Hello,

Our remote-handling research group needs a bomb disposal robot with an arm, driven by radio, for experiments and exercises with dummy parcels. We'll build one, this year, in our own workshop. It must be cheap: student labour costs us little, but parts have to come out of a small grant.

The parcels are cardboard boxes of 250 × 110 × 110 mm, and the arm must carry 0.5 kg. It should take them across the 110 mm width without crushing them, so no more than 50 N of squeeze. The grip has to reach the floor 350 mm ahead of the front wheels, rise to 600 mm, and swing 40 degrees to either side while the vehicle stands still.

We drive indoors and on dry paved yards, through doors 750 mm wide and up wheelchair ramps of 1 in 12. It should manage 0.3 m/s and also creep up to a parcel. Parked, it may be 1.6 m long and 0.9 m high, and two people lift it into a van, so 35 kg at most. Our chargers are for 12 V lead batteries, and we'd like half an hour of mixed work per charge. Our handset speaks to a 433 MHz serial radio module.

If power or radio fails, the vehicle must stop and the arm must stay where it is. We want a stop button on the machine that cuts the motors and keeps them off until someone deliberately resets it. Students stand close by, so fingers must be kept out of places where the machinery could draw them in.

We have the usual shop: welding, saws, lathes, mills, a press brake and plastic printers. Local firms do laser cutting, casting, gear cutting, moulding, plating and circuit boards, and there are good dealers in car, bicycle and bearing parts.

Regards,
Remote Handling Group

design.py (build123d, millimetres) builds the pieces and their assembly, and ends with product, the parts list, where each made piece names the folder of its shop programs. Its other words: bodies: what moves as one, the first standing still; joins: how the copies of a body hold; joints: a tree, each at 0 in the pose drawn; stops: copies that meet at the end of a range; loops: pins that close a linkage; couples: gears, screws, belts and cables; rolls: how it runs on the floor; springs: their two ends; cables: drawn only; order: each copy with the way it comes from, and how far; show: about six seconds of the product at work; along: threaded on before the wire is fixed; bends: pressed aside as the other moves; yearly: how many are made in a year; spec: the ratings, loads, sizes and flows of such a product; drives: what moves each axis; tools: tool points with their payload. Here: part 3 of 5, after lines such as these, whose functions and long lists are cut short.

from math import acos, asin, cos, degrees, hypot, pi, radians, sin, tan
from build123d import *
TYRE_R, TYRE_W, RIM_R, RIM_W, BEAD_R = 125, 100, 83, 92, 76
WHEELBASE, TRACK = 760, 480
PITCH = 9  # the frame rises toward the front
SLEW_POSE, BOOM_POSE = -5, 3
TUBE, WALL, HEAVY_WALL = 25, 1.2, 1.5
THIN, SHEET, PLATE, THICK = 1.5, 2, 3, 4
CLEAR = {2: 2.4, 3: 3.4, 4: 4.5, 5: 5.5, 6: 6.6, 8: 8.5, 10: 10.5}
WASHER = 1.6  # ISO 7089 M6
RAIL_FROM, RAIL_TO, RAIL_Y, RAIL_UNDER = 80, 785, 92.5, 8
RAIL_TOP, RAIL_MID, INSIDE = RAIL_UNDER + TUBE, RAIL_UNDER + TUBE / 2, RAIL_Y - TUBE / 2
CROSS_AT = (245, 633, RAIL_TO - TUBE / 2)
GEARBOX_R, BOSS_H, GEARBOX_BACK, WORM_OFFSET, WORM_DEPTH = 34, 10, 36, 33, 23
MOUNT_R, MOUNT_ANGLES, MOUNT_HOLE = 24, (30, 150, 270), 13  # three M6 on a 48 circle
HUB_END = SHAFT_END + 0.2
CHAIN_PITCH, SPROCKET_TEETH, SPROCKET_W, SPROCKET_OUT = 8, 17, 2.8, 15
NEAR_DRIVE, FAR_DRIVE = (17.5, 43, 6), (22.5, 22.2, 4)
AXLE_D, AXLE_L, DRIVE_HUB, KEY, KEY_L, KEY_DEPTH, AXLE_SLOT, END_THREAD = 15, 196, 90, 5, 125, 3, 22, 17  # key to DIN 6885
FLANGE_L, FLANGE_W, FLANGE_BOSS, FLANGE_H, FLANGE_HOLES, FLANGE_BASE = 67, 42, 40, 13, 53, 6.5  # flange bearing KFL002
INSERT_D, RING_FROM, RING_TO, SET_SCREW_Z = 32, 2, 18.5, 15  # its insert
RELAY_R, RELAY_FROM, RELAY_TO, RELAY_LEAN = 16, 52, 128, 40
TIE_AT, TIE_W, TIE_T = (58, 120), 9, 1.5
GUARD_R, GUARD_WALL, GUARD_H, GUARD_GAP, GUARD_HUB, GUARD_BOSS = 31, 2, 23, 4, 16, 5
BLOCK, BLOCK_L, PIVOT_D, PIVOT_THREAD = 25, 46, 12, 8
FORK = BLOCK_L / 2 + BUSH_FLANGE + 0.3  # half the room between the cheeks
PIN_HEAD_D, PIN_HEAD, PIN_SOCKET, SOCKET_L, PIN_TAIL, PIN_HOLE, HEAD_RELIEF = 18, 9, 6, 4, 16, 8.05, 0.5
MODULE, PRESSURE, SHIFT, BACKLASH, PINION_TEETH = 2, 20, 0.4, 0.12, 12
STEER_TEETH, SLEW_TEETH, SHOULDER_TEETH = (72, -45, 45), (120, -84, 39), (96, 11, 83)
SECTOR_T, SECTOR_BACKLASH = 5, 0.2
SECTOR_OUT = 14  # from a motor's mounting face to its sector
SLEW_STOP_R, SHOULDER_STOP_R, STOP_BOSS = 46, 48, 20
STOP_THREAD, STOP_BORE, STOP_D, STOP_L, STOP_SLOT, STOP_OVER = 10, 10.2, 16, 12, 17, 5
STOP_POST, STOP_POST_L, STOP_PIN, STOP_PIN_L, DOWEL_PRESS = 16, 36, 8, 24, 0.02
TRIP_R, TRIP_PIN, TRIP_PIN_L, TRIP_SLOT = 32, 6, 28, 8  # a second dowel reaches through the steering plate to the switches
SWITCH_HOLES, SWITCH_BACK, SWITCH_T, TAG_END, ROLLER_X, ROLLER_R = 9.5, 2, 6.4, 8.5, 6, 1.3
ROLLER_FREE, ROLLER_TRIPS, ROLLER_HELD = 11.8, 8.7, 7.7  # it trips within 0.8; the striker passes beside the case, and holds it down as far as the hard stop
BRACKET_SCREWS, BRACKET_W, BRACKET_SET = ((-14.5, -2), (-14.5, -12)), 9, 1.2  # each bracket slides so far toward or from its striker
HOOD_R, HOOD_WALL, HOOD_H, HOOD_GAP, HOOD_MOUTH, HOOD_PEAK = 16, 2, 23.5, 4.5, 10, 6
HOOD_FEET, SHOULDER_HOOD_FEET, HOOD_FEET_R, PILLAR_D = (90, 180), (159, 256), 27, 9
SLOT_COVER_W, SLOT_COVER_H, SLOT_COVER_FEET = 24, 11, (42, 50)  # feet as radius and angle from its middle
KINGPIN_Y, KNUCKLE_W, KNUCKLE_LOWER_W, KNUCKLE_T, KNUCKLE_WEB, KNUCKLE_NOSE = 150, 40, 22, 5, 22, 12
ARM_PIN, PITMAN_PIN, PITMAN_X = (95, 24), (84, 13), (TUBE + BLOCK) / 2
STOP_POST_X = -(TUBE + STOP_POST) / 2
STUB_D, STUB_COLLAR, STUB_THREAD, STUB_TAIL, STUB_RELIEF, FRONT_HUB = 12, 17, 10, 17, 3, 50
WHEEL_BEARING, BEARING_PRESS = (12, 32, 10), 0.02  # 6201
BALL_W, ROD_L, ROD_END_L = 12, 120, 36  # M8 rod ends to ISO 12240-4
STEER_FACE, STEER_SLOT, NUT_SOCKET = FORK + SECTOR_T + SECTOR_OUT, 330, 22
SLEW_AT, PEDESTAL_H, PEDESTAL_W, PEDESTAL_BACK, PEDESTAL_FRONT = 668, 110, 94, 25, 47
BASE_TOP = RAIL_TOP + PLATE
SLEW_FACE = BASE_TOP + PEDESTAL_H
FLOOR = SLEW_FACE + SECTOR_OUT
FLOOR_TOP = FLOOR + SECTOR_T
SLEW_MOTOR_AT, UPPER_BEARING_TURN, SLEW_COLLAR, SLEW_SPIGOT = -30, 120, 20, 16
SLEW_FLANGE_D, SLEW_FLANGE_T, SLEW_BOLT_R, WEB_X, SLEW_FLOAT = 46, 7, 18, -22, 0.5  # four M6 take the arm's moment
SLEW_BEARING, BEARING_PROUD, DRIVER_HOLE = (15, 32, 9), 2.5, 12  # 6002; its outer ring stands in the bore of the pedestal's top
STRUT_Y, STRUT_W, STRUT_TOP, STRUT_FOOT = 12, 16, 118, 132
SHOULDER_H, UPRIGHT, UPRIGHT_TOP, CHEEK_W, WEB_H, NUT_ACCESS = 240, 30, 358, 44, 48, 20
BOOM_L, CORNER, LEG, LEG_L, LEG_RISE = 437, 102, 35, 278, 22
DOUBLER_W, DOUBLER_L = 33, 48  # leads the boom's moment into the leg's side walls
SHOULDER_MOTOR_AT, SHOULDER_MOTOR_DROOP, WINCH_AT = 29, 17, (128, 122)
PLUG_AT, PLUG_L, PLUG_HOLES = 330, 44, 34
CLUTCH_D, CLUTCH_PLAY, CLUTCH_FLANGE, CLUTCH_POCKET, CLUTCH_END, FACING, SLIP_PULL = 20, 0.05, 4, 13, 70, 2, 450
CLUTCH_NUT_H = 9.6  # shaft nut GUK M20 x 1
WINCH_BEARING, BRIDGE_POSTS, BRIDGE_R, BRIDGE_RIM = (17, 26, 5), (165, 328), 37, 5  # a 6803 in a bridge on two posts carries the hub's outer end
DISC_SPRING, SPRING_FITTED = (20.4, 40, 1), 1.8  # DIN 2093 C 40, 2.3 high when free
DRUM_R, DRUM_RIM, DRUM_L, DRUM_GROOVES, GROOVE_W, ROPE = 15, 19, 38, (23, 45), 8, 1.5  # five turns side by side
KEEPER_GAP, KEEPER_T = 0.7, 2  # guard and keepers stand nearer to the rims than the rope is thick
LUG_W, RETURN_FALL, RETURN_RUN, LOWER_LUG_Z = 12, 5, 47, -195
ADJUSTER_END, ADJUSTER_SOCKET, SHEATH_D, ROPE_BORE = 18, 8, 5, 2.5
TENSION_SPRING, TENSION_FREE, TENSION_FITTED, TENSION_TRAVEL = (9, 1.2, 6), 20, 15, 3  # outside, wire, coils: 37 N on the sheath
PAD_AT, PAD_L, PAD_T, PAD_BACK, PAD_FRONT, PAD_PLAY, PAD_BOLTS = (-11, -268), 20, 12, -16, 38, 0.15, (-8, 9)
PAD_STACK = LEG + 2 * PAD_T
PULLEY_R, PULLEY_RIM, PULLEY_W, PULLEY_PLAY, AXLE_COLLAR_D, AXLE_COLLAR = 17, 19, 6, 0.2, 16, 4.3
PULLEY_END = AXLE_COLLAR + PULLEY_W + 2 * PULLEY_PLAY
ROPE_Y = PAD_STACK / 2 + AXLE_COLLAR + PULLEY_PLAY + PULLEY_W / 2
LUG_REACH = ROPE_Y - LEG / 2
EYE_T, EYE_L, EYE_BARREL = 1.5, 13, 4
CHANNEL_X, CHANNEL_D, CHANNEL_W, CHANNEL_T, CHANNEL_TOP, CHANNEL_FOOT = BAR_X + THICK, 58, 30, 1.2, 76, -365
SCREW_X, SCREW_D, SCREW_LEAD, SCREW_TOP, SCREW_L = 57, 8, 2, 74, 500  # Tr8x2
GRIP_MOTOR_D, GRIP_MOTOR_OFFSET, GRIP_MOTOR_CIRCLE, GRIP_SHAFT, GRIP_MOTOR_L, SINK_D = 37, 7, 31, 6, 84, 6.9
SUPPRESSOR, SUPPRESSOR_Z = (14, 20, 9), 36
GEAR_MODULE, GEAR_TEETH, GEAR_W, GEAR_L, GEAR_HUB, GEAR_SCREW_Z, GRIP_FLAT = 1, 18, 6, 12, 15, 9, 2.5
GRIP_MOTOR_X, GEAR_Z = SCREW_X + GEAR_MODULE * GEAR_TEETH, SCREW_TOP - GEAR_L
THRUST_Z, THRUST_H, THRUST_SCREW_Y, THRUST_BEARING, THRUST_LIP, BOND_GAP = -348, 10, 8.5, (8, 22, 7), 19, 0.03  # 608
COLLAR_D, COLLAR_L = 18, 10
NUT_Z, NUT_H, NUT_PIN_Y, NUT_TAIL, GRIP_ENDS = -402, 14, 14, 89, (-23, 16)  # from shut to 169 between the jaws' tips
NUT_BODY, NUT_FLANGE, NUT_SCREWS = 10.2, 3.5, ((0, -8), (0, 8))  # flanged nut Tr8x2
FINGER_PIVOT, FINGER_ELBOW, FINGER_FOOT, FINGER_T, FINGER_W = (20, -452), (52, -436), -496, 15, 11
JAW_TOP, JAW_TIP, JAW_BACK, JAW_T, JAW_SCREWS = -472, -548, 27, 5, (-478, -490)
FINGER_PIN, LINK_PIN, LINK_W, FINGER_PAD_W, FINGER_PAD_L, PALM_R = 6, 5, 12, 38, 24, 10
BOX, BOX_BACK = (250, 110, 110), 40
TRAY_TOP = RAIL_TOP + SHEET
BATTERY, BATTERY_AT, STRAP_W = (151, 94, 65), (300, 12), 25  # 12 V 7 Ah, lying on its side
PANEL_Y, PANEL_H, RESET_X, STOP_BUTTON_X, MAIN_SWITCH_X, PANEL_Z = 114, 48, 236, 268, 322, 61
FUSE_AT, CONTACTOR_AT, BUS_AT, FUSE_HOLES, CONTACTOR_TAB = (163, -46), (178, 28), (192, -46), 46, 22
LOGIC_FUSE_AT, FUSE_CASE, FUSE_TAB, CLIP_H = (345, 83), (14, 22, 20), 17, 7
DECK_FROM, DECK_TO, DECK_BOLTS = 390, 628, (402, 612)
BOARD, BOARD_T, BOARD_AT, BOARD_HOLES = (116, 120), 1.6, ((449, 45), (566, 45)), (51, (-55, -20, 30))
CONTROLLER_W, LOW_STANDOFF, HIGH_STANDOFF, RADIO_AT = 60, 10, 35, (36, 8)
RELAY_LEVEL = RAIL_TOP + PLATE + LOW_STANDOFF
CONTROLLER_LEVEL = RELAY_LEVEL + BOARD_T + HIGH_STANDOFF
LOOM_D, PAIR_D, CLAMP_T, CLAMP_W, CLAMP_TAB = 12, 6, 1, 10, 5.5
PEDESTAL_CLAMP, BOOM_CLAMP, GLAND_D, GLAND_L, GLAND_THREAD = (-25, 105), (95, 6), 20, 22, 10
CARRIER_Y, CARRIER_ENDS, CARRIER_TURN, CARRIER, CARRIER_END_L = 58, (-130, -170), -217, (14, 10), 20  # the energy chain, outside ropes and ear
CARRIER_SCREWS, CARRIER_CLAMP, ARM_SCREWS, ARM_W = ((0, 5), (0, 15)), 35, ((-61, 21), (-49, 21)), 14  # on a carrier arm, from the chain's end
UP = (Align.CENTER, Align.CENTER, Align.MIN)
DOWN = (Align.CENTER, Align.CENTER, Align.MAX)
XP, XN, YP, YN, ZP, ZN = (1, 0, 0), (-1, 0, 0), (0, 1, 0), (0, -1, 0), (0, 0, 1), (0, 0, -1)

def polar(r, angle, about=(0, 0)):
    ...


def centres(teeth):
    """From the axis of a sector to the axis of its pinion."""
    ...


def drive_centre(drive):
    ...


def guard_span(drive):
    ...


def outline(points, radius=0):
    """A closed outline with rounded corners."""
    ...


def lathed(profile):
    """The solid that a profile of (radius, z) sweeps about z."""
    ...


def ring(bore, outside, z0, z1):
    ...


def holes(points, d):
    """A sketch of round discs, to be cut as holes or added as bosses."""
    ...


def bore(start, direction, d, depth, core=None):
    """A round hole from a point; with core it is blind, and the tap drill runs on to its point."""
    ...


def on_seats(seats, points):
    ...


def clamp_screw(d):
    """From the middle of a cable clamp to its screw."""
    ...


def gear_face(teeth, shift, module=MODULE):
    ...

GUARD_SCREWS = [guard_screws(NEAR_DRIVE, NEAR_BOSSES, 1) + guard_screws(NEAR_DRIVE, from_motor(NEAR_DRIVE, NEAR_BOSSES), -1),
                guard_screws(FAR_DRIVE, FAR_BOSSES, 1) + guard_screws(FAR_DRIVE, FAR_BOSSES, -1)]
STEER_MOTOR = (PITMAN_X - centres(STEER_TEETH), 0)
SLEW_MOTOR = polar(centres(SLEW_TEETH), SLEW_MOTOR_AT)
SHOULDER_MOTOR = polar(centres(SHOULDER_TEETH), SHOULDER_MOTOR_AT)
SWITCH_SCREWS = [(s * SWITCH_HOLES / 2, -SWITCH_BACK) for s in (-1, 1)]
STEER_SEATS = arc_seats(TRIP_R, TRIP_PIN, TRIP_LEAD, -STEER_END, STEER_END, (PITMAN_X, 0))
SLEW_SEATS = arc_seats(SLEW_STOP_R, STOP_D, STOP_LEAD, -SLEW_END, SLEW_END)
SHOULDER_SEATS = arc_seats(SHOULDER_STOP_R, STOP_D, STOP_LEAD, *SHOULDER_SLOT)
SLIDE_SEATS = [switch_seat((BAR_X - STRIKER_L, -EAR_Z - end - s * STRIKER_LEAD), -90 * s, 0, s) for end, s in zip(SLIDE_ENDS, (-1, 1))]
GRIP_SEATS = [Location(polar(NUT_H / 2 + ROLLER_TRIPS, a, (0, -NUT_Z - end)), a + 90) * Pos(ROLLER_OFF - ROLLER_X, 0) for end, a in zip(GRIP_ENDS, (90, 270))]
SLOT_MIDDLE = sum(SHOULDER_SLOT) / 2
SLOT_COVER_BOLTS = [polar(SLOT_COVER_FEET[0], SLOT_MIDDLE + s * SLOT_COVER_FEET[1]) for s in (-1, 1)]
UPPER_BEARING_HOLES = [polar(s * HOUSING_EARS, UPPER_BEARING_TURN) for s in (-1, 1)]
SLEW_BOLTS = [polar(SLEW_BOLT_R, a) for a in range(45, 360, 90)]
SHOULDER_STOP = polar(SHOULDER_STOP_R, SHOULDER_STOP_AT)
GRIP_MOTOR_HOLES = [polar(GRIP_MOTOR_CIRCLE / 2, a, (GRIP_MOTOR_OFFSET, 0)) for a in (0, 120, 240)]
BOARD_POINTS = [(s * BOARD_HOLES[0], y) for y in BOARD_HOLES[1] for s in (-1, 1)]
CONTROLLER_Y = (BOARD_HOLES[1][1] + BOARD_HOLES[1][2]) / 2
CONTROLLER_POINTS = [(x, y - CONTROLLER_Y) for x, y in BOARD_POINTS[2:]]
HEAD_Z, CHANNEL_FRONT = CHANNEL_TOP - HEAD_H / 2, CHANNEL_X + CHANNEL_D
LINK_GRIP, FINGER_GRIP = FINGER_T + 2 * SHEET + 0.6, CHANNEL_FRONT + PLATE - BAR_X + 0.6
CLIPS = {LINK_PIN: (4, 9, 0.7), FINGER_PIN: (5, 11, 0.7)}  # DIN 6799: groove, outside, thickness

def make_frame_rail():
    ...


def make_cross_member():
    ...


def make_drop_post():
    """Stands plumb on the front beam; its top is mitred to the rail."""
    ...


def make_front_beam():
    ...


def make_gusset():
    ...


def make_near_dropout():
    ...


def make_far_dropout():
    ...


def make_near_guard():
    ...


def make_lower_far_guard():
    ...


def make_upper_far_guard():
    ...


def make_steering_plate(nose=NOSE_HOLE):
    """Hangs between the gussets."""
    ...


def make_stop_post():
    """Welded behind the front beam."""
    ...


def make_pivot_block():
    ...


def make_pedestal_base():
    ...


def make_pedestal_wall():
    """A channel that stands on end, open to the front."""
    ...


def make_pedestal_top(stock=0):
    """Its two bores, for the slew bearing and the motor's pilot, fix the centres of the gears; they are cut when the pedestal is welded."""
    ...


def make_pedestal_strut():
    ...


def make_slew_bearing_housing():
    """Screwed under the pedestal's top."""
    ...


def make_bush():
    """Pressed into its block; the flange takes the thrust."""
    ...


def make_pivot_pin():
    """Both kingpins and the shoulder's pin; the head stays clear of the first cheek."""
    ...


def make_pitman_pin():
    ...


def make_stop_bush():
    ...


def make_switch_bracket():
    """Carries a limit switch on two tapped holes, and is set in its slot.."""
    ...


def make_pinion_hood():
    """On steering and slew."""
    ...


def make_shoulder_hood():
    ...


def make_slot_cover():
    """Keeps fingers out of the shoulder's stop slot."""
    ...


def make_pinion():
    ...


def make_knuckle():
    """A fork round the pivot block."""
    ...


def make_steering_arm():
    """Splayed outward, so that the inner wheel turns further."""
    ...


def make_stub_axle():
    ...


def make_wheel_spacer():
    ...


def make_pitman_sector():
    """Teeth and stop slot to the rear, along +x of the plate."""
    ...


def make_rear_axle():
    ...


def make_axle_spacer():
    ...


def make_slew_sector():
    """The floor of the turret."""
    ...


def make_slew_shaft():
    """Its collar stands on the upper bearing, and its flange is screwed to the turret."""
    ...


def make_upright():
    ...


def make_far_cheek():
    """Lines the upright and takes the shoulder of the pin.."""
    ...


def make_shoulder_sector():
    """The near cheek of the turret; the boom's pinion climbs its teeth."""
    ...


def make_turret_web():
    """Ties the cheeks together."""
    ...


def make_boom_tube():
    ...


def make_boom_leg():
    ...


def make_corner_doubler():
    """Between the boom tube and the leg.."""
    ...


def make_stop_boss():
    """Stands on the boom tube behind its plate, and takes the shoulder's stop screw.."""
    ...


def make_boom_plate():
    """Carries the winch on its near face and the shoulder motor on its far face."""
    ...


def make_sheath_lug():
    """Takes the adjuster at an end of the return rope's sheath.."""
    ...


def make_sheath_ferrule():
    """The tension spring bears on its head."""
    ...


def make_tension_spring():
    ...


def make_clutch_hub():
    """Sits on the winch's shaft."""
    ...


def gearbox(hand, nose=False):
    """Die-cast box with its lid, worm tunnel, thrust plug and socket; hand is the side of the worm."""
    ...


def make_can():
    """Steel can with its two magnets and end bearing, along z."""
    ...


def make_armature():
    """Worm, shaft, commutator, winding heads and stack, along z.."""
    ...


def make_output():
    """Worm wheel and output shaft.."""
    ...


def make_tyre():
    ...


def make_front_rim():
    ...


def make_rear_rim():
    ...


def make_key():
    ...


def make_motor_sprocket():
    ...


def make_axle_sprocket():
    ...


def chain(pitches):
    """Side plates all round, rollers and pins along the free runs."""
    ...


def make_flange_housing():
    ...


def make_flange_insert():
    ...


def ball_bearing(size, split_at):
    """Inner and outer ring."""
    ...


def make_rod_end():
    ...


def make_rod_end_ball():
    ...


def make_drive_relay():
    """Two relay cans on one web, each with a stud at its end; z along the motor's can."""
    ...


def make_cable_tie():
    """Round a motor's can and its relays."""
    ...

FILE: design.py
def make_switch():
    with BuildPart() as part:
        Box(20, 10, SWITCH_T, align=UP)
        with Locations((-9, 5.8)):  # holds the lever
            Box(2, 1.6, SWITCH_T, align=UP)
        with Locations((-3, 5.9, SWITCH_T / 2)):  # the plunger
            Box(1.4, 1.8, 3)
        with Locations(*[(x, -TAG_END, SWITCH_T / 2) for x in (-8, 0, 8)]):  # the solder tags
            Box(0.6, TAG_END - 5, 3, align=(Align.CENTER, Align.MIN, Align.CENTER))
        add(make_switch_lever(), mode=Mode.SUBTRACT)
        with Locations(*SWITCH_SCREWS):
            Hole(CLEAR[2] / 2)
    return part.part


def make_switch_lever():
    """A leaf whose end is curled to a roller."""
    roller = (ROLLER_X, ROLLER_FREE - ROLLER_R)
    with BuildPart() as part:
        with BuildSketch(Plane.XY.offset(1.2)):
            add(outline([(-9.4, 1), (-9.25, 1), (-9.25, 5.6), (-8, 5.6), (5.5, 9.6), (5.5, 9.75), (-8, 5.75), (-9.4, 5.75)]))
            add(holes([roller], 2 * ROLLER_R))
            add(holes([roller], 2 * ROLLER_R - 0.3), mode=Mode.SUBTRACT)
            add(outline([(4, 9.1), (8, 10.3), (8, 8), (4, 8)]), mode=Mode.SUBTRACT)
        extrude(amount=SWITCH_T - 2.4)
    return part.part


def make_grip_motor():
    with BuildPart() as part:
        with Locations((GRIP_MOTOR_OFFSET, 0)):
            add(lathed([(0, 0), (GRIP_MOTOR_D / 2, 0), (GRIP_MOTOR_D / 2, 27), (17, 27), (17, GRIP_MOTOR_L - 3), (5, GRIP_MOTOR_L - 3), (5, GRIP_MOTOR_L), (0, GRIP_MOTOR_L)]))
        with BuildSketch(Plane.YZ.offset(GRIP_MOTOR_OFFSET + 15)):  # the housing of its suppressor
            with Locations((0, SUPPRESSOR_Z)):
                RectangleRounded(*SUPPRESSOR[:2], 4)
        extrude(amount=SUPPRESSOR[2])
        Cylinder(6, THICK, align=DOWN)
        add(lathed([(0, -THICK), (3.03, -THICK), (3.03, 4), (5, 4), (5, 8), (0, 8)]), mode=Mode.SUBTRACT)
        with Locations(*GRIP_MOTOR_HOLES):
            Cylinder(1.5, 6, align=UP, mode=Mode.SUBTRACT)
    return part.part


def make_grip_shaft():
    r, end = GRIP_SHAFT / 2, GEAR_Z - CHANNEL_TOP - THICK
    with BuildPart() as part:
        add(lathed([(0, end), (r, end), (r, 4.05), (4.9, 4.05), (4.9, 7.95), (0, 7.95)]))
        with Locations((GRIP_FLAT, 0, end)):
            Box(r, GRIP_SHAFT, GEAR_L + 1, align=(Align.MIN, Align.CENTER, Align.MIN), mode=Mode.SUBTRACT)
    return part.part


def hub_gear(shaft):
    """Spur gear with a set screw in its hub.."""
    with BuildPart() as part:
        extrude(gear_face(GEAR_TEETH, 0, GEAR_MODULE), GEAR_W)
        Cylinder(GEAR_HUB / 2, GEAR_L, align=UP)
        Hole(shaft / 2 + 0.01)
        add(bore((0, 0, GEAR_SCREW_Z), XP, 3, GEAR_HUB / 2), mode=Mode.SUBTRACT)
    return part.part


def make_rope_eye():
    """Crimped to a rope's end.."""
    r = EYE_BARREL / 2
    with BuildPart() as part:
        with BuildSketch():
            Circle(5)
            Rectangle(EYE_L - 2, EYE_BARREL + 0.2, align=(Align.MIN, Align.CENTER))
            Circle(2.65, mode=Mode.SUBTRACT)
        extrude(amount=EYE_T)
        add(ring(0, EYE_BARREL, 6, EYE_L).moved(Location(Plane((0, 0, r), z_dir=XP))))
    return part.part


def make_cable_clip():
    """The cables pass along x.."""
    with BuildPart() as part:
        Box(16, 14, 1.5, align=UP)
        add(ring(10, 12.4, -4, 4).moved(Location(Plane((0, 0, CLIP_H), z_dir=XP))))
    return part.part


def cable_clamp(d, screw):
    """A cushioned P-clip, drawn shut."""
    with BuildPart() as part:
        with BuildSketch(Plane.YZ):
            with Locations((0, d / 2 + CLAMP_T)):
                Circle(d / 2 + CLAMP_T)
            Rectangle(clamp_screw(d) + 4, 2 * CLAMP_T, align=Align.MIN)
            with Locations((0, d / 2 + CLAMP_T)):
                Circle(d / 2, mode=Mode.SUBTRACT)
        extrude(amount=CLAMP_W / 2, both=True)
        with Locations((0, clamp_screw(d))):
            Hole(CLEAR[screw] / 2)
    return part.part


def make_carrier_end():
    """The end bracket of the energy chain, which leaves along -y.."""
    wide, high = CARRIER
    with BuildPart() as part:
        Box(wide, CARRIER_END_L, high, align=(Align.CENTER, Align.MIN, Align.MIN))
        with Locations((0, 0, THIN)):
            Box(wide - 4, CARRIER_END_L, high, align=(Align.CENTER, Align.MIN, Align.MIN), mode=Mode.SUBTRACT)
        with Locations(*CARRIER_SCREWS):
            Hole(CLEAR[3] / 2)
    return part.part


def make_lead_nut():
    with BuildPart() as part:
        add(ring(SCREW_D, NUT_BODY, -10, NUT_FLANGE + 1.5))
        add(ring(SCREW_D, 22, 0, NUT_FLANGE))
        with PolarLocations(NUT_SCREWS[1][1], 4):
            Hole(CLEAR[3] / 2)
    return part.part


def make_collar():
    r = SCREW_D / 2
    return lathed([(r, 0), (5.8, 0), (5.8, 1), (COLLAR_D / 2, 1), (COLLAR_D / 2, COLLAR_L), (r, COLLAR_L)])


def make_buffer():
    return lathed([(0, -THICK), (2, -THICK), (2, 0), (9, 0), (9, 12), (8, 14), (0, 14)])


def make_adjuster():
    r, socket, floor = ROPE_BORE / 2, SHEATH_D / 2 + 0.1, ADJUSTER_END - ADJUSTER_SOCKET
    return lathed([(r, -LUG_W - 2), (3, -LUG_W - 2), (3, floor - 3), (4.5, floor - 3), (4.5, ADJUSTER_END), (socket, ADJUSTER_END), (socket, floor), (r, floor)])


def make_disc_spring():
    inside, outside, t = DISC_SPRING
    return lathed([(outside / 2, 0), (outside / 2, t), (inside / 2, SPRING_FITTED), (inside / 2, SPRING_FITTED - t)])


def make_clutch_nut():
    with BuildPart() as part:
        add(lathed([(CLUTCH_D / 2, 0), (16, 0), (16, 5), (14, 5), (13, CLUTCH_NUT_H), (CLUTCH_D / 2, CLUTCH_NUT_H)]))
        with PolarLocations(16, 4):
            Box(4, 4, 5, align=UP, mode=Mode.SUBTRACT)
    return part.part


def make_battery():
    length, width, height = BATTERY
    with BuildPart() as part:
        Box(length, width, height, align=UP)
        fillet(part.edges().filter_by(Axis.X), 2)
        with Locations(*[(-length / 2, y, height - 16) for y in (-28, 28)]):
            Box(14, 6.3, 0.8)
    return part.part


def make_battery_strap():
    with BuildPart() as part:
        with BuildSketch(Plane.YZ):
            with Locations((0, (BATTERY[2] - SHEET) / 2)):
                Rectangle(BATTERY[1] + 3, BATTERY[2] + SHEET + 3)
                Rectangle(BATTERY[1], BATTERY[2] + SHEET, mode=Mode.SUBTRACT)
        extrude(amount=STRAP_W / 2, both=True)
    return part.part

def terminal_block(height):
    """Fuse holder or bus block: a body between two screw ears."""
    with BuildPart() as part:
        with BuildSketch():
            SlotCenterToCenter(FUSE_HOLES, 12, rotation=90)
        extrude(amount=3)
        Box(20, FUSE_HOLES - 12, height, align=UP)
        with Locations((0, -FUSE_HOLES / 2), (0, FUSE_HOLES / 2)):
            Hole(CLEAR[4] / 2)
        with Locations((0, -9, height), (0, 9, height)):
            Cylinder(2.5, 6, align=UP)
    return part.part


def tabbed_case(size, tab):
    """A case with one screw ear."""
    with BuildPart() as part:
        Box(*size, align=UP)
        with BuildSketch():
            with Locations((0, -tab / 2)):
                SlotCenterToCenter(tab, 12, rotation=90)
        extrude(amount=3)
        with Locations((0, -tab)):
            Hole(CLEAR[4] / 2)
    return part.part


def make_contactor():
    with BuildPart() as part:
        add(tabbed_case((32, 30, 32), CONTACTOR_TAB))
        with Locations((0, -9, 32), (0, 9, 32)):
            Box(9.5, 1.2, 8, align=UP)
        with Locations((-11, 0, 32), (11, 0, 32)):
            Box(0.8, 6.3, 8, align=UP)
    return part.part


def switch_stem():
    """Its collar is captive in the switch."""
    return lathed([(0, -6), (6, -6), (6, -3), (4, -3), (4, 4), (0, 4)])


def panel_switch(barrel, depth):
    """Body of a panel switch, panel face at z = 0; its ring nut holds it from behind."""
    r = barrel / 2
    with BuildPart() as part:
        add(lathed([(0, -depth), (r - 1, -depth), (r - 1, -14), (r, -14), (r, 0), (r + 3, 0), (r + 3, 4), (0, 4)]))
        add(switch_stem(), mode=Mode.SUBTRACT)
    return part.part


def make_mushroom():
    with BuildPart() as part:
        add(lathed([(0, 4), (8, 4), (8, 13), (19, 13), (19, 19), (15, 23), (0, 25)]))
        add(switch_stem())
    return part.part


def make_reset_head():
    with BuildPart() as part:
        add(lathed([(0, 4), (7, 4), (7, 7), (6, 8), (0, 8)]))
        add(switch_stem())
    return part.part


def make_switch_key():
    with BuildPart() as part:
        add(ring(0, 14, 4, 12))
        add(switch_stem())
        with Locations((0, 0, 12)):
            Box(28, 6, 12, align=UP)
    return part.part


def make_boom_plug():
    with BuildPart() as part:
        Box(PLUG_L, 14, 3, align=UP)
        Box(PLUG_HOLES - 9, 18, 19, align=UP)
        chamfer(part.faces().sort_by(Axis.Z)[-1].edges(), 2)
        with Locations((-PLUG_HOLES / 2, 0), (PLUG_HOLES / 2, 0)):
            Hole(CLEAR[3] / 2)
    return part.part


def make_radio():
    with BuildPart() as part:
        Box(16, 28, 10, align=UP)
        with Locations((0, 9, 10)):
            add(lathed([(0, 0), (4, 0), (4, 8), (5.5, 8), (5, 54), (3, 57), (0, 57)]))
    return part.part


def make_gland():
    """Its cap squeezes a split insert round the leads; the insert's six holes are drawn as one."""
    r, bundle = GLAND_D / 2, LOOM_D / 2
    with BuildPart() as part:
        add(lathed([(bundle, -GLAND_THREAD), (r, -GLAND_THREAD), (r, 0), (r + 1, 0), (r + 1, GLAND_L - 4), (bundle + 2, GLAND_L), (bundle, GLAND_L)]))
        with Locations((0, 0, 0), (0, 0, 8)):
            add(hexagon(24, 5, GLAND_D))
    return part.part


def tube_plug(size, wall, depth):
    """Its skirt is a little wider than the tube's bore."""
    skirt = size - 2 * wall + 0.08
    with BuildPart() as part:
        with BuildSketch():
            RectangleRounded(size, size, 1.5 * wall)
        extrude(amount=2)
        with BuildSketch():
            RectangleRounded(skirt, skirt, 0.5 * wall + 0.04)
            Rectangle(skirt - 3, skirt - 3, mode=Mode.SUBTRACT)
        extrude(amount=-depth)
    return part.part


def make_box():
    with BuildPart() as part:
        Box(*BOX)
        fillet(part.edges(), 3)
    return part.part


# ---------------------------------------------------------------- fasteners
CAP_HEADS = {2: (3.8, 2), 3: (5.5, 3), 4: (7, 4), 5: (8.5, 5), 6: (10, 6), 8: (13, 8), 10: (16, 10)}  # ISO 4762: across, high
BUTTON_HEADS = {3: (5.7, 1.65), 4: (7.6, 2.2), 5: (9.5, 2.75), 6: (10.5, 3.3), 8: (14, 4.4)}  # ISO 7380
LOCK_NUTS = {3: (5.5, 2.4, 4), 4: (7, 3.2, 5), 5: (8, 4.7, 6.2), 6: (10, 5.2, 7), 8: (13, 6.8, 9.2), 10: (16, 8.4, 11.4), 12: (18, 10.8, 14.4)}  # flats, hexagon, high
WIDE_WASHERS = {4: (4.3, 12, 1), 5: (5.3, 15, 1.2), 6: (6.4, 22, 2)}  # bore, outside, thick


def screw(d, length, head, socket):
    """A shank along -z under a head's profile, with a hexagon socket."""
    top = head[-1][1]
    with BuildPart() as part:
        add(lathed([(0, -length), (0.4 * d, -length), (d / 2, 0.1 * d - length), (d / 2, min(head[0][1], 0)), *head, (0, top)]))
        with BuildSketch(Plane.XY.offset(top)):
            RegularPolygon(socket / 2, 6, major_radius=False)
        extrude(amount=-0.33 * d, mode=Mode.SUBTRACT)
    return part.part


def cap_screw(d, length):
    across, high = CAP_HEADS[d]
    return screw(d, length, [(across / 2, 0), (across / 2, 0.9 * high), (0.45 * across, high)], 0.78 * d)


def button_screw(d, length):
    across, high = BUTTON_HEADS[d]
    return screw(d, length, [(across / 2, 0), (across / 2, 0.15 * high), (0.44 * across, 0.55 * high), (0.42 * d, high)], 0.62 * d)


def recessed_screw(d, length, head, high, tip):
    """A pan head with a cross recess; the shank narrows to tip, as radius and length."""
    with BuildPart() as part:
        add(lathed([(0, -length), (tip[0], -length), (d / 2, tip[1] - length), (d / 2, 0), (head, 0), (head, 0.48 * d), (0.62 * d, high), (0, high)]))
        with Locations((0, 0, high)):
            Box(head, 0.2 * d, 0.48 * d, align=DOWN, mode=Mode.SUBTRACT)
            Box(0.2 * d, head, 0.48 * d, align=DOWN, mode=Mode.SUBTRACT)
    return part.part


def tapping_screw(d, length):
    return recessed_screw(d, length, 0.95 * d, 0.83 * d, (0.1 * d, 0.8 * d))


def pan_screw(d, length):
    return recessed_screw(d, length, d, 0.8 * d, (0.4 * d, 0.1 * d))


def sunk_screw(length):
    return screw(3, length, [(1.51, -1.85), (3.36, 0)], 2)


def hexagon(flats, high, hole):
    with BuildPart() as part:
        with BuildSketch():
            RegularPolygon(flats / 2, 6, major_radius=False)
            Circle(hole / 2, mode=Mode.SUBTRACT)
        extrude(amount=high)
    return part.part


def hexagon_screw(length):
    """ISO 4017 M6: an open spanner reaches it behind a sector or a sprocket."""
    with BuildPart() as part:
        with BuildSketch():
            RegularPolygon(5, 6, major_radius=False)
        extrude(amount=4)
        add(lathed([(0, -length), (2.4, -length), (3, 0.6 - length), (3, 0), (0, 0)]))
    return part.part


def lock_nut(d):
    flats, body, high = LOCK_NUTS[d]
    with BuildPart() as part:
        add(hexagon(flats, body, d))
        add(lathed([(d / 2, body), (0.47 * flats, body), (0.4 * flats, high), (d / 2, high)]))
    return part.part


def wide_washer(d):
    inside, outside, thick = WIDE_WASHERS[d]
    return ring(inside, outside, 0, thick)


def e_clip(pin):
    groove, outside, thick = CLIPS[pin]
    with BuildPart() as part:
        with BuildSketch():
            Circle(outside / 2)
            Circle(groove / 2, mode=Mode.SUBTRACT)
            Rectangle(outside, 0.82 * groove, align=(Align.MIN, Align.CENTER), mode=Mode.SUBTRACT)
        extrude(amount=thick)
    return part.part


def make_high_standoff():
    with BuildPart() as part:
        add(hexagon(5.5, HIGH_STANDOFF, 3))
        add(ring(0, 3, -6, HIGH_STANDOFF - 8))
    return part.part


# ---------------------------------------------------------------- places
def at(frame, origin=(0, 0, 0), z=ZP, x=None):
    return frame * Location(Plane(origin, x_dir=x, z_dir=z))


def side(frame, y, x=0, z=0):
    """For a plate that stands fore and aft, its underside at y and its top toward the near side."""
    return at(frame, (x, y, z), YN, XP)


def point(frame, *p):
    return [round(v, 3) for v in (frame * Pos(*p)).position]


def way(frame, direction=ZP):
    return [round(v, 6) for v in ((frame * Pos(*direction)).position - frame.position).normalized()]


def meshed(fan, teeth, angle, z, up):
    """The place of a pinion that meshes with a sector at that angle."""
    turn = angle + 180 + (180 + angle * teeth[0]) / PINION_TEETH
    return at(fan, (*polar(centres(teeth), angle), z), up, (*polar(1, turn), 0))


def laid(face, seat, z, thick):
    """The place of a flat piece that lies z over a face, on a seat that may be turned over."""
    return face * Pos(0, 0, z + thick * (way(seat)[2] < 0)) * seat


def screws_on(face, points, z):
    return [face * Pos(x, y, z) for x, y in points]


SIDES = (-1, 1)  # near, far
FRONT = Pos(0, 0, TYRE_R)
CHASSIS = Location((-WHEELBASE, 0, TYRE_R), (0, -PITCH, 0))
PEDESTAL = CHASSIS * Pos(SLEW_AT, 0, 0)
TURRET = PEDESTAL * Rot(0, 0, SLEW_POSE)
BOOM = TURRET * Location((0, 0, SHOULDER_H), (0, -BOOM_POSE, 0))
SLIDE = BOOM * Location((BOOM_L, 0, LEG_RISE), (0, 90 - CORNER, 0))

AXLE = side(CHASSIS, 0)
PITMAN = at(FRONT, (PITMAN_X, 0, FORK), ZP, XN)
SLEW_FAN, SHOULDER_FAN = TURRET * Pos(0, 0, FLOOR), side(TURRET, -FORK, 0, SHOULDER_H)
PIVOTS = [*[FRONT * Pos(0, s * KINGPIN_Y, 0) for s in SIDES], FRONT * Pos(PITMAN_X, 0, 0), at(BOOM, z=YP, x=XP)]
FRONT_WHEELS = [at(FRONT, (0, s * TRACK / 2, 0), (0, s, 0), (-cos(radians(15)), 0, sin(radians(15)))) for s in SIDES]
FLANGES = [*[at(CHASSIS, (0, s * INSIDE, 0), (0, s, 0), XP) for s in SIDES], at(PEDESTAL, (0, 0, RAIL_TOP), ZN, YP)]
INSERTS = [*[at(CHASSIS, (0, s * INSIDE, 0), (0, s, 0), ZN) for s in SIDES], at(PEDESTAL, (0, 0, RAIL_TOP), ZN, XP)]
END_CAPS = [*[f * Pos(0, 0, RING_TO) for f in FLANGES[:2]], FLANGES[2] * Pos(0, 0, RING_TO + SLEW_FLOAT)]
HOUSING = at(PEDESTAL, (0, 0, SLEW_FACE), ZN, (*polar(1, UPPER_BEARING_TURN), 0))

# The six gearmotors: near and far drive, steering, slew, shoulder, winch
DRIVES = (NEAR_DRIVE, FAR_DRIVE)
MOTORS = [*[at(CHASSIS, (drive_centre(d)[0], s * INSIDE, drive_centre(d)[1]), (0, -s, 0), (-cos(radians(d[2])), 0, -sin(radians(d[2])))) for s, d in zip(SIDES, DRIVES)],
          at(FRONT, (*STEER_MOTOR, STEER_FACE), ZN, XN),
          at(PEDESTAL, (*SLEW_MOTOR, SLEW_FACE), ZP, YP),
          side(BOOM, -TUBE / 2, *SHOULDER_MOTOR) * Rot(0, 0, -SHOULDER_MOTOR_DROOP),
          at(BOOM, (WINCH_AT[0], -TUBE / 2 - PLATE, WINCH_AT[1]), YP, XP)]
HANDS = (-1, -1, 1, 1, 1, 1)
CANS = [at(m, (0, hand * WORM_OFFSET, -WORM_DEPTH), XP, YP) for m, hand in zip(MOTORS, HANDS)]
OUTPUTS = [*MOTORS[:2], meshed(PITMAN, STEER_TEETH, 0, SECTOR_T + SECTOR_OUT, ZN), meshed(SLEW_FAN, SLEW_TEETH, SLEW_MOTOR_AT - SLEW_POSE, -SECTOR_OUT, ZP),
           meshed(SHOULDER_FAN, SHOULDER_TEETH, SHOULDER_MOTOR_AT + BOOM_POSE, TUBE / 2 - FORK, ZP), MOTORS[5]]
RELAYS = [CANS[0] * Rot(0, 0, 180 + RELAY_LEAN), CANS[1] * Rot(0, 0, -RELAY_LEAN)]
# the halves of the chain guards: near upper, near lower, far lower, far upper
GUARDS = [at(CHASSIS, (0, s * (INSIDE - PLATE - GUARD_H), 0), (0, s, 0), (cos(radians(d[1])), 0, sin(radians(d[1])))) * half
          for s, d in zip(SIDES, DRIVES) for half in (Location(), Location((guard_span(d), 0), 180))]

# Steering rods: each end faces the other
BALL_Z = FORK + SECTOR_T + BALL_W / 2
ROD_POINTS = [(Vector(PITMAN_X + PITMAN_PIN[0], s * PITMAN_PIN[1], BALL_Z), Vector(ARM_PIN[0], s * (KINGPIN_Y + ARM_PIN[1]), BALL_Z)) for s in SIDES]
ROD_ENDS = [at(FRONT, p, ZP, q - p) for a, b in ROD_POINTS for p, q in ((a, b), (b, a))]
RODS = [at(FRONT, (a + b) / 2, b - a) * Pos(0, 0, ROD_L / 2) for a, b in ROD_POINTS]

# Stops, each on the face that its bush stands on, and the limit switches
STOPS = [at(SLEW_FAN, (SLEW_STOP_R, 0, 0), ZN), side(BOOM, -TUBE / 2 - PLATE, *SHOULDER_STOP)]
STEER_FLOOR, PEDESTAL_TOP, SHOULDER_FACE = FRONT * Pos(0, 0, STEER_FACE), PEDESTAL * Pos(0, 0, SLEW_FACE + PLATE), SHOULDER_FAN * Pos(0, 0, SECTOR_T)
# steering, slew, shoulder and slide have their switches on brackets; the gripper, which creeps, has them on its palm plate
SWITCH_FACES = [(STEER_FLOOR, STEER_SEATS, SHEET), (PEDESTAL_TOP, SLEW_SEATS, SHEET), (SHOULDER_FACE, SHOULDER_SEATS, SHEET),
                (at(SLIDE, (0, LEG / 2, 0), YP, XP), SLIDE_SEATS, SHEET), (at(SLIDE, (CHANNEL_FRONT, 0, 0), XN, YP), GRIP_SEATS, 0)]
SWITCHES = [laid(face, seat, z, SWITCH_T) for face, seats, z in SWITCH_FACES for seat in seats]
BRACKETS = [laid(face, seat, 0, z) for face, seats, z in SWITCH_FACES[:4] for seat in seats]
SWITCH_HEADS = [head for face, seats, z in SWITCH_FACES for head in screws_on(face, on_seats(seats, SWITCH_SCREWS), z + SWITCH_T)]
BRACKET_HEADS = [head for face, seats, z in SWITCH_FACES[:4] for head in screws_on(face, on_seats(seats, BRACKET_SCREWS), z)]

# Guards of steering, slew and shoulder, each on its lid
HOODS = [at(STEER_FLOOR, (*STEER_MOTOR, -PLATE - HOOD_H), ZP, XP), at(PEDESTAL_TOP, (*SLEW_MOTOR, HOOD_H), ZN, (*polar(-1, SLEW_MOTOR_AT), 0)),
         at(side(BOOM, -TUBE / 2), (*SHOULDER_MOTOR, PLATE + HOOD_H), ZN, (*polar(-1, SHOULDER_MOTOR_AT), 0))]
HOOD_HEADS = [at(hood, (*polar(HOOD_FEET_R, a), 0), ZN) for hood, feet in zip(HOODS, (HOOD_FEET, HOOD_FEET, SHOULDER_HOOD_FEET)) for a in feet]
SLOT_COVER = at(SHOULDER_FACE, (0, 0, SLOT_COVER_H), ZN, (*polar(1, SLOT_MIDDLE), 0))

# Slide and ropes
WINCH = MOTORS[5]
DRUM_Y = [z - TUBE / 2 - PLATE for z in DRUM_GROOVES]
RETURN_LUG = polar(RETURN_RUN, -RETURN_FALL, polar(DRUM_R, 270 - RETURN_FALL, WINCH_AT))
LUGS = [at(BOOM, (RETURN_LUG[0], LUG_REACH - TUBE / 2, RETURN_LUG[1]), (cos(radians(RETURN_FALL)), 0, -sin(radians(RETURN_FALL))), YP),
        at(SLIDE, (PAD_BOLTS[1] - PULLEY_R, ROPE_Y, LOWER_LUG_Z), ZP, YP)]
FERRULE = LUGS[0] * Pos(0, 0, ADJUSTER_END + TENSION_FITTED)
PULLEYS = [at(SLIDE, (PAD_BOLTS[1], ROPE_Y - PULLEY_W / 2, z), YP) for z in PAD_AT]
KEEPERS = [at(SLIDE, (PAD_BOLTS[1], PAD_STACK / 2 + PULLEY_END + KEEPER_T, z), YN, x) for z, x in zip(PAD_AT, (XP, XN))]
PIN_SEATS = [at(SLIDE, (x, -PAD_STACK / 2, z), YP) for x in PAD_BOLTS for z in PAD_AT]
# the seat of each washer: four on the near pads, two on the far pads, two on the keepers
PIN_ENDS = [*[at(p, z=ZN) for p in PIN_SEATS], *[p * Pos(0, 0, PAD_STACK) for p in PIN_SEATS[:2]], *[at(k, z=ZN) for k in KEEPERS]]
BRIDGE = WINCH * Pos(0, 0, CLUTCH_END)

# What holds the arm's leads; each clip and clamp has them along its x
CLIPS_AT = [*[at(BOOM, (x, 0, -TUBE / 2), ZN, XP) for x in (150, 256)], SHOULDER_FACE * Location((26, -9), 30)]
LOOM_CLAMPS = [at(PEDESTAL, (-PEDESTAL_BACK, *PEDESTAL_CLAMP), XN, ZP), at(BOOM, (*BOOM_CLAMP, -TUBE / 2), ZN, XP)]
GLAND = at(TURRET, (WEB_X, 0, FLOOR_TOP + WEB_H / 2), XN, YP)
# the carrier arms, behind the leg and inside the rail's front flange, and the faces that they turn to each other
ARMS = [at(SLIDE, (x - SHEET, CARRIER_Y, z), XP, YP) for x, z in zip((-LEG / 2, CHANNEL_FRONT - CHANNEL_T), CARRIER_ENDS)]
ARM_FACES = [ARMS[0] * Pos(0, 0, SHEET), at(ARMS[1], z=ZN, x=XN)]
PAIR_CLAMPS = [at(face, (0, CARRIER_CLAMP, 0), ZP, x) for face, x in zip(ARM_FACES, (YP, YN))]
ARM_HEADS = [*[at(ARMS[0], (x, y, 0), ZN) for x, y in ARM_SCREWS], *screws_on(ARMS[1], ARM_SCREWS, SHEET + CHANNEL_T)]

# Gripper
SCREW = SLIDE * Pos(SCREW_X, 0, 0)
GRIP_MOTOR = SLIDE * Pos(GRIP_MOTOR_X, 0, CHANNEL_TOP + THICK)
GEARS = [SCREW * Pos(0, 0, GEAR_Z), SLIDE * Location((GRIP_MOTOR_X, 0, GEAR_Z), (0, 0, 180 / GEAR_TEETH))]
# each set screw by its tip: three flange bearings, two gears
SET_SCREWS = [*[at(f, (AXLE_D / 2, 0, SET_SCREW_Z), XP) for f in INSERTS], *[at(g, (r, 0, GEAR_SCREW_Z), XP) for g, r in zip(GEARS, (SCREW_D / 2, GRIP_FLAT))]]
THRUST_FOOT = THRUST_Z - THRUST_H / 2
LINK_PINS = [at(SCREW, (LINK_GRIP / 2, s * y, z), XN, ZP) for s in SIDES for y, z in ((NUT_PIN_Y, NUT_Z), FINGER_ELBOW)]
FINGER_PINS = [at(SLIDE, (CHANNEL_FRONT + PLATE, s * FINGER_PIVOT[0], FINGER_PIVOT[1]), XN, ZP) for s in SIDES]
GRIP_POINT = SCREW * Pos(-JAW_BACK, 0, JAW_TIP + FINGER_PAD_L / 2)
LOAD = Location((GRIP_POINT.position.X, GRIP_POINT.position.Y, BOX[2] / 2), (0, 0, SLEW_POSE)) * Pos(-BOX_BACK, 0, 0)  # on the floor, between the pads

# Electrics
TRAY = CHASSIS * Pos(0, 0, TRAY_TOP)
BOARDS = [CHASSIS * Pos(x, y, RELAY_LEVEL) for x, y in BOARD_AT]
DRIVE_BOARD, CONTROLLER = (CHASSIS * Pos(x, y + CONTROLLER_Y, CONTROLLER_LEVEL) for x, y in BOARD_AT)
BOARD_SEATS = [board * Pos(x, y, 0) for board in BOARDS for x, y in BOARD_POINTS]
UPPER_SEATS = [board * Pos(x, y, 0) for board in (DRIVE_BOARD, CONTROLLER) for x, y in CONTROLLER_POINTS]
RESET, BUTTON, MAIN_SWITCH = (at(CHASSIS, (x, PANEL_Y, PANEL_Z), YP, XP) for x in (RESET_X, STOP_BUTTON_X, MAIN_SWITCH_X))
DECK_POINTS = [(x, s * RAIL_Y) for x in DECK_BOLTS for s in SIDES]


def each(piece, places):
    return [place * piece for place in places]


if __name__ == "__main__":
    can, armature, output = make_can(), make_armature(), make_output()
    mounts = [m * Pos(*polar(MOUNT_R, a), PLATE) for m in MOTORS for a in MOUNT_ANGLES]
    wheel_inner, wheel_outer = ball_bearing(WHEEL_BEARING, 18.4)
    thrust_inner, thrust_outer = ball_bearing(THRUST_BEARING, 12.5)
    slew_inner, slew_outer = ball_bearing(SLEW_BEARING, 20.4)
    winch_inner, winch_outer = ball_bearing(WINCH_BEARING, 19.9)
    wheel_seats = [wheel * Pos(0, 0, z) for wheel in FRONT_WHEELS for z in (-FRONT_HUB / 2, FRONT_HUB / 2 - WHEEL_BEARING[2])]
    assembly = Compound(children=[
        *each(make_frame_rail(), [CHASSIS * Pos(0, s * RAIL_Y, RAIL_MID) for s in SIDES]),  # Frame rail
        *each(make_cross_member(), [CHASSIS * Pos(x, 0, RAIL_MID) for x in CROSS_AT]),  # Cross member
        side(CHASSIS, PLATE - INSIDE) * make_near_dropout(),  # Near dropout-1
        side(CHASSIS, INSIDE) * make_far_dropout(),  # Far dropout-1
        *each(make_drop_post(), [FRONT * Pos(0, s * RAIL_Y, TUBE / 2) for s in SIDES]),  # Drop post
        *each(make_gusset(), [side(FRONT, s * RAIL_Y + THIN / 2) for s in SIDES]),  # Gusset
        FRONT * make_front_beam(),  # Front beam-1
        FRONT * Pos(0, 0, STEER_FACE - PLATE) * make_steering_plate(),  # Steering plate-1
        *each(make_pivot_block(), PIVOTS),  # Pivot block
        *each(make_bush(), [at(p, (0, 0, s * BLOCK_L / 2), (0, 0, -s)) for p in PIVOTS for s in SIDES]),  # Bush
        PEDESTAL * Pos(0, 0, RAIL_TOP) * make_pedestal_base(),  # Pedestal base-1
        at(PEDESTAL, (-PEDESTAL_BACK, 0, BASE_TOP + PEDESTAL_H / 2), XP, ZP) * make_pedestal_wall(),  # Pedestal wall-1
        side(PEDESTAL, STRUT_Y, 0, BASE_TOP) * make_pedestal_strut(),  # Pedestal strut-1
        PEDESTAL * Pos(0, 0, SLEW_FACE) * make_pedestal_top(),  # Pedestal top-1
        *each(tube_plug(TUBE, WALL, 10), [at(CHASSIS, (x, s * RAIL_Y, RAIL_MID), d, YP) for x, d in ((RAIL_FROM, XN), (RAIL_TO, XP)) for s in SIDES]),  # Rail plug
        # gearmotors
        *each(gearbox(-1), MOTORS[:2]),  # Drive gearbox
        *each(can, CANS[:2]),  # Drive motor can
        *each(armature, CANS[:2]),  # Drive armature
        *each(output, OUTPUTS[:2]),  # Drive worm wheel
        *each(gearbox(1, nose=True), MOTORS[2:]),  # Axis gearbox
        *each(can, CANS[2:]),  # Axis motor can
        *each(armature, CANS[2:]),  # Axis armature
        *each(output, OUTPUTS[2:]),  # Axis worm wheel
        *each(ring(6.4, 12, 0, WASHER), mounts[:6]),  # Drive washer
        *each(hexagon_screw(16), [m * Pos(0, 0, WASHER) for m in mounts[:6]]),  # Drive screw
        *each(hexagon_screw(12), mounts[6:]),  # Motor screw
        *each(make_pinion(), OUTPUTS[2:5]),  # Pinion
        *each(wide_washer(4), [o * Pos(0, 0, HUB_END) for o in OUTPUTS]),  # Shaft washer
        *each(button_screw(4, 10), [o * Pos(0, 0, HUB_END + WIDE_WASHERS[4][2]) for o in OUTPUTS]),  # Shaft screw, thread lock
        # rear wheel
        AXLE * make_rear_axle(),  # Rear axle-1
        AXLE * make_key(),  # Axle key-1
        AXLE * make_rear_rim(),  # Rear rim-1
        *each(make_tyre(), [*FRONT_WHEELS, AXLE]),  # Tyre
        *each(make_axle_sprocket(), [at(CHASSIS, (0, s * INSIDE, 0), (0, -s, 0), XP) for s in SIDES]),  # Axle sprocket
        *each(make_axle_spacer(), [at(f, (0, 0, RING_FROM), ZN) for f in FLANGES[:2]]),  # Axle spacer
        *each(make_flange_housing(), FLANGES),  # Flange bearing housing
        *each(make_flange_insert(), INSERTS),  # Flange bearing insert
        *each(ring(0, 3, -4, 0), [tip * Pos(0, 0, 4) for tip in SET_SCREWS]),  # Set screw
        *each(button_screw(6, 20), [at(f, (s * FLANGE_HOLES / 2, 0, -PLATE), ZN) for f in FLANGES for s in SIDES]),  # Flange screw
        *each(lock_nut(6), [f * Pos(s * FLANGE_HOLES / 2, 0, FLANGE_BASE) for f in FLANGES for s in SIDES]),  # Flange nut
        *each(wide_washer(6), END_CAPS),  # End washer
        *each(button_screw(6, 16), [cap * Pos(0, 0, WIDE_WASHERS[6][2]) for cap in END_CAPS]),  # End screw, thread lock
        *each(make_motor_sprocket(), OUTPUTS[:2]),  # Motor sprocket
        side(CHASSIS, SPROCKET_OUT - INSIDE) * Rot(0, 0, NEAR_DRIVE[1]) * chain(NEAR_DRIVE[0]),  # Near chain-1
        side(CHASSIS, INSIDE - SPROCKET_OUT) * Rot(0, 0, FAR_DRIVE[1]) * chain(FAR_DRIVE[0]),  # Far chain-1
        *each(make_near_guard(), GUARDS[:2]),  # Near guard
        GUARDS[2] * make_lower_far_guard(),  # Lower far guard-1
        GUARDS[3] * make_upper_far_guard(),  # Upper far guard-1
        *each(tapping_screw(4.2, 13), [at(CHASSIS, (x, s * INSIDE, z), (0, s, 0)) for s, screws in zip(SIDES, GUARD_SCREWS) for x, z in screws]),  # Guard screw
        *each(make_drive_relay(), RELAYS),  # Drive relay
        *each(make_cable_tie(), [c * Location((0, 0, z), (0, flip, 0)) for c, flip in zip(CANS, (180, 0)) for z in TIE_AT]),  # Cable tie
        # steering and front wheels
        *each(make_knuckle(), [at(p, (0, s * (KNUCKLE_WEB + KNUCKLE_T), 0), (0, -s, 0), (s, 0, 0)) for p, s in zip(PIVOTS, SIDES)]),  # Knuckle
        *each(make_steering_arm(), [at(PIVOTS[0], (0, 0, FORK + SECTOR_T), ZN, XP), PIVOTS[1] * Pos(0, 0, FORK)]),  # Steering arm
        *each(make_stub_axle(), [at(p, (0, s * (KNUCKLE_WEB + KNUCKLE_T), 0), (0, s, 0)) for p, s in zip(PIVOTS, SIDES)]),  # Stub axle
        *each(make_pivot_pin(), [PIVOTS[n] * Pos(0, 0, -FORK - SECTOR_T - HEAD_RELIEF) for n in (0, 1, 3)]),  # Pivot pin
        PIVOTS[2] * Pos(0, 0, -FORK) * make_pitman_pin(),  # Pitman pin-1
        *each(lock_nut(PIVOT_THREAD), [p * Pos(0, 0, FORK + t) for p, t in zip(PIVOTS, (KNUCKLE_T, KNUCKLE_T, SECTOR_T, THICK))]),  # Pivot nut
        PITMAN * make_pitman_sector(),  # Pitman sector-1
        *each(ring(0, 8, -ROD_L, 0), RODS),  # Steering rod
        *each(make_rod_end(), ROD_ENDS),  # Rod end
        *each(make_rod_end_ball(), ROD_ENDS),  # Rod end ball
        *each(hexagon(13, 4, 8), [at(e, (ROD_END_L, 0, 0), XP) for e in ROD_ENDS]),  # Jam nut
        *each(cap_screw(8, 30), [e * Pos(0, 0, BALL_W / 2) for e in ROD_ENDS]),  # Rod bolt
        *each(lock_nut(8), [at(e, (0, 0, -BALL_W / 2 - SECTOR_T), ZN) for e in ROD_ENDS]),  # Rod nut

        *each(make_front_rim(), FRONT_WHEELS),  # Front rim
        *each(wheel_inner, wheel_seats),  # Wheel bearing inner
        *each(wheel_outer, wheel_seats),  # Wheel bearing outer
        *each(make_wheel_spacer(), [w * Pos(0, 0, WHEEL_BEARING[2] - FRONT_HUB / 2) for w in FRONT_WHEELS]),  # Wheel spacer
        *each(ring(10.5, 18, 0, WASHER), [w * Pos(0, 0, FRONT_HUB / 2) for w in FRONT_WHEELS]),  # Wheel washer
        *each(lock_nut(STUB_THREAD), [w * Pos(0, 0, FRONT_HUB / 2 + WASHER) for w in FRONT_WHEELS]),  # Wheel nut
        # stops and limit switches
        FRONT * Pos(STOP_POST_X, 0, FORK - 1) * make_stop_post(),  # Stop post-1
        FRONT * Pos(STOP_POST_X, 0, FORK + SECTOR_T - STOP_PIN_L) * ring(0, STOP_PIN, 0, STOP_PIN_L),  # Stop pin-1
        PITMAN * Pos(-TRIP_R, 0, 0) * ring(0, TRIP_PIN, 0, TRIP_PIN_L),  # Trip pin-1
        *each(make_stop_bush(), STOPS),  # Stop bush
        *each(cap_screw(STOP_THREAD, 30), [s * Pos(0, 0, STOP_L) for s in STOPS]),  # Stop bolt
        at(STOPS[0], (0, 0, -SECTOR_T), ZN) * lock_nut(STOP_THREAD),  # Stop nut-1
        *each(make_switch(), SWITCHES),  # Limit switch
        *each(make_switch_lever(), SWITCHES),  # Switch lever
        *each(make_switch_bracket(), BRACKETS),  # Switch bracket
        *each(pan_screw(2, 8), SWITCH_HEADS[:16]),  # Switch screw
        *each(cap_screw(2, 10), SWITCH_HEADS[16:]),  # Palm switch screw
        *each(button_screw(3, 6), BRACKET_HEADS[:8]),  # Bracket screw
        *each(button_screw(3, 12), BRACKET_HEADS[8:12] + ARM_HEADS[2:]),  # Bracket bolt
        *each(lock_nut(3), [*[at(head, (0, 0, -SHEET - t), ZN) for heads, t in ((BRACKET_HEADS[8:12], SECTOR_T), (ARM_HEADS[2:], CHANNEL_T)) for head in heads],
                            *[at(SHOULDER_FAN, (x, y, 0), ZN) for x, y in SLOT_COVER_BOLTS]]),  # Bracket nut
        *each(tapping_screw(2.9, 6.5), BRACKET_HEADS[12:] + ARM_HEADS[:2]),  # Leg screw
        # guards of the sector drives
        *each(make_pinion_hood(), HOODS[:2]),  # Pinion hood
        HOODS[2] * make_shoulder_hood(),  # Shoulder hood-1
        *each(button_screw(4, 30), HOOD_HEADS),  # Hood screw
        SLOT_COVER * make_slot_cover(),  # Slot cover-1
        *each(button_screw(3, 20), screws_on(SHOULDER_FACE, SLOT_COVER_BOLTS, SLOT_COVER_H)),  # Slot cover bolt
        # turret
        SLEW_FAN * make_slew_sector(),  # Slew sector-1
        TURRET * make_slew_shaft(),  # Slew shaft-1
        HOUSING * make_slew_bearing_housing(),  # Slew bearing housing-1
        HOUSING * Pos(0, 0, -BEARING_PROUD) * slew_inner,  # Slew bearing inner-1
        HOUSING * Pos(0, 0, -BEARING_PROUD) * slew_outer,  # Slew bearing outer-1
        *each(button_screw(6, 12), [PEDESTAL * Pos(x, y, SLEW_FACE + PLATE) for x, y in UPPER_BEARING_HOLES]),  # Housing screw
        *each(cap_screw(6, 12), [TURRET * Pos(x, y, FLOOR_TOP) for x, y in SLEW_BOLTS]),  # Turret screw, thread lock
        TURRET * Pos(0, FORK + THICK + UPRIGHT / 2, 0) * make_upright(),  # Upright-1
        side(TURRET, FORK + THICK, 0, SHOULDER_H) * make_far_cheek(),  # Far cheek-1
        SHOULDER_FAN * make_shoulder_sector(),  # Shoulder sector-1
        at(TURRET, (WEB_X, 0, FLOOR_TOP + WEB_H / 2), XP, YP) * make_turret_web(),  # Turret web-1
        GLAND * make_gland(),  # Gland-1
        at(GLAND, (0, 0, -PLATE), ZN) * hexagon(26, 6, GLAND_D),  # Gland nut-1
        TURRET * Pos(0, FORK + THICK + UPRIGHT / 2, UPRIGHT_TOP) * tube_plug(UPRIGHT, HEAVY_WALL, 10),  # Upright plug-1
        # boom
        BOOM * make_boom_tube(),  # Boom tube-1
        SLIDE * make_boom_leg(),  # Boom leg-1
        at(SLIDE, (-LEG / 2, 0, -DOUBLER_L / 2), XN, YP) * make_corner_doubler(),  # Corner doubler-1
        side(BOOM, 0, *SHOULDER_STOP) * make_stop_boss(),  # Stop boss-1
        SLIDE * tube_plug(LEG, WALL, 5),  # Leg plug-1
        side(BOOM, -TUBE / 2) * make_boom_plate(),  # Boom plate-1
        *each(make_sheath_lug(), LUGS),  # Sheath lug
        *each(make_adjuster(), LUGS),  # Rope adjuster
        *each(hexagon(10, 3.2, 6), LUGS),  # Adjuster nut
        LUGS[0] * Pos(0, 0, ADJUSTER_END) * make_tension_spring(),  # Tension spring-1
        FERRULE * make_sheath_ferrule(),  # Sheath ferrule-1
        WINCH * make_clutch_hub(),  # Clutch hub-1
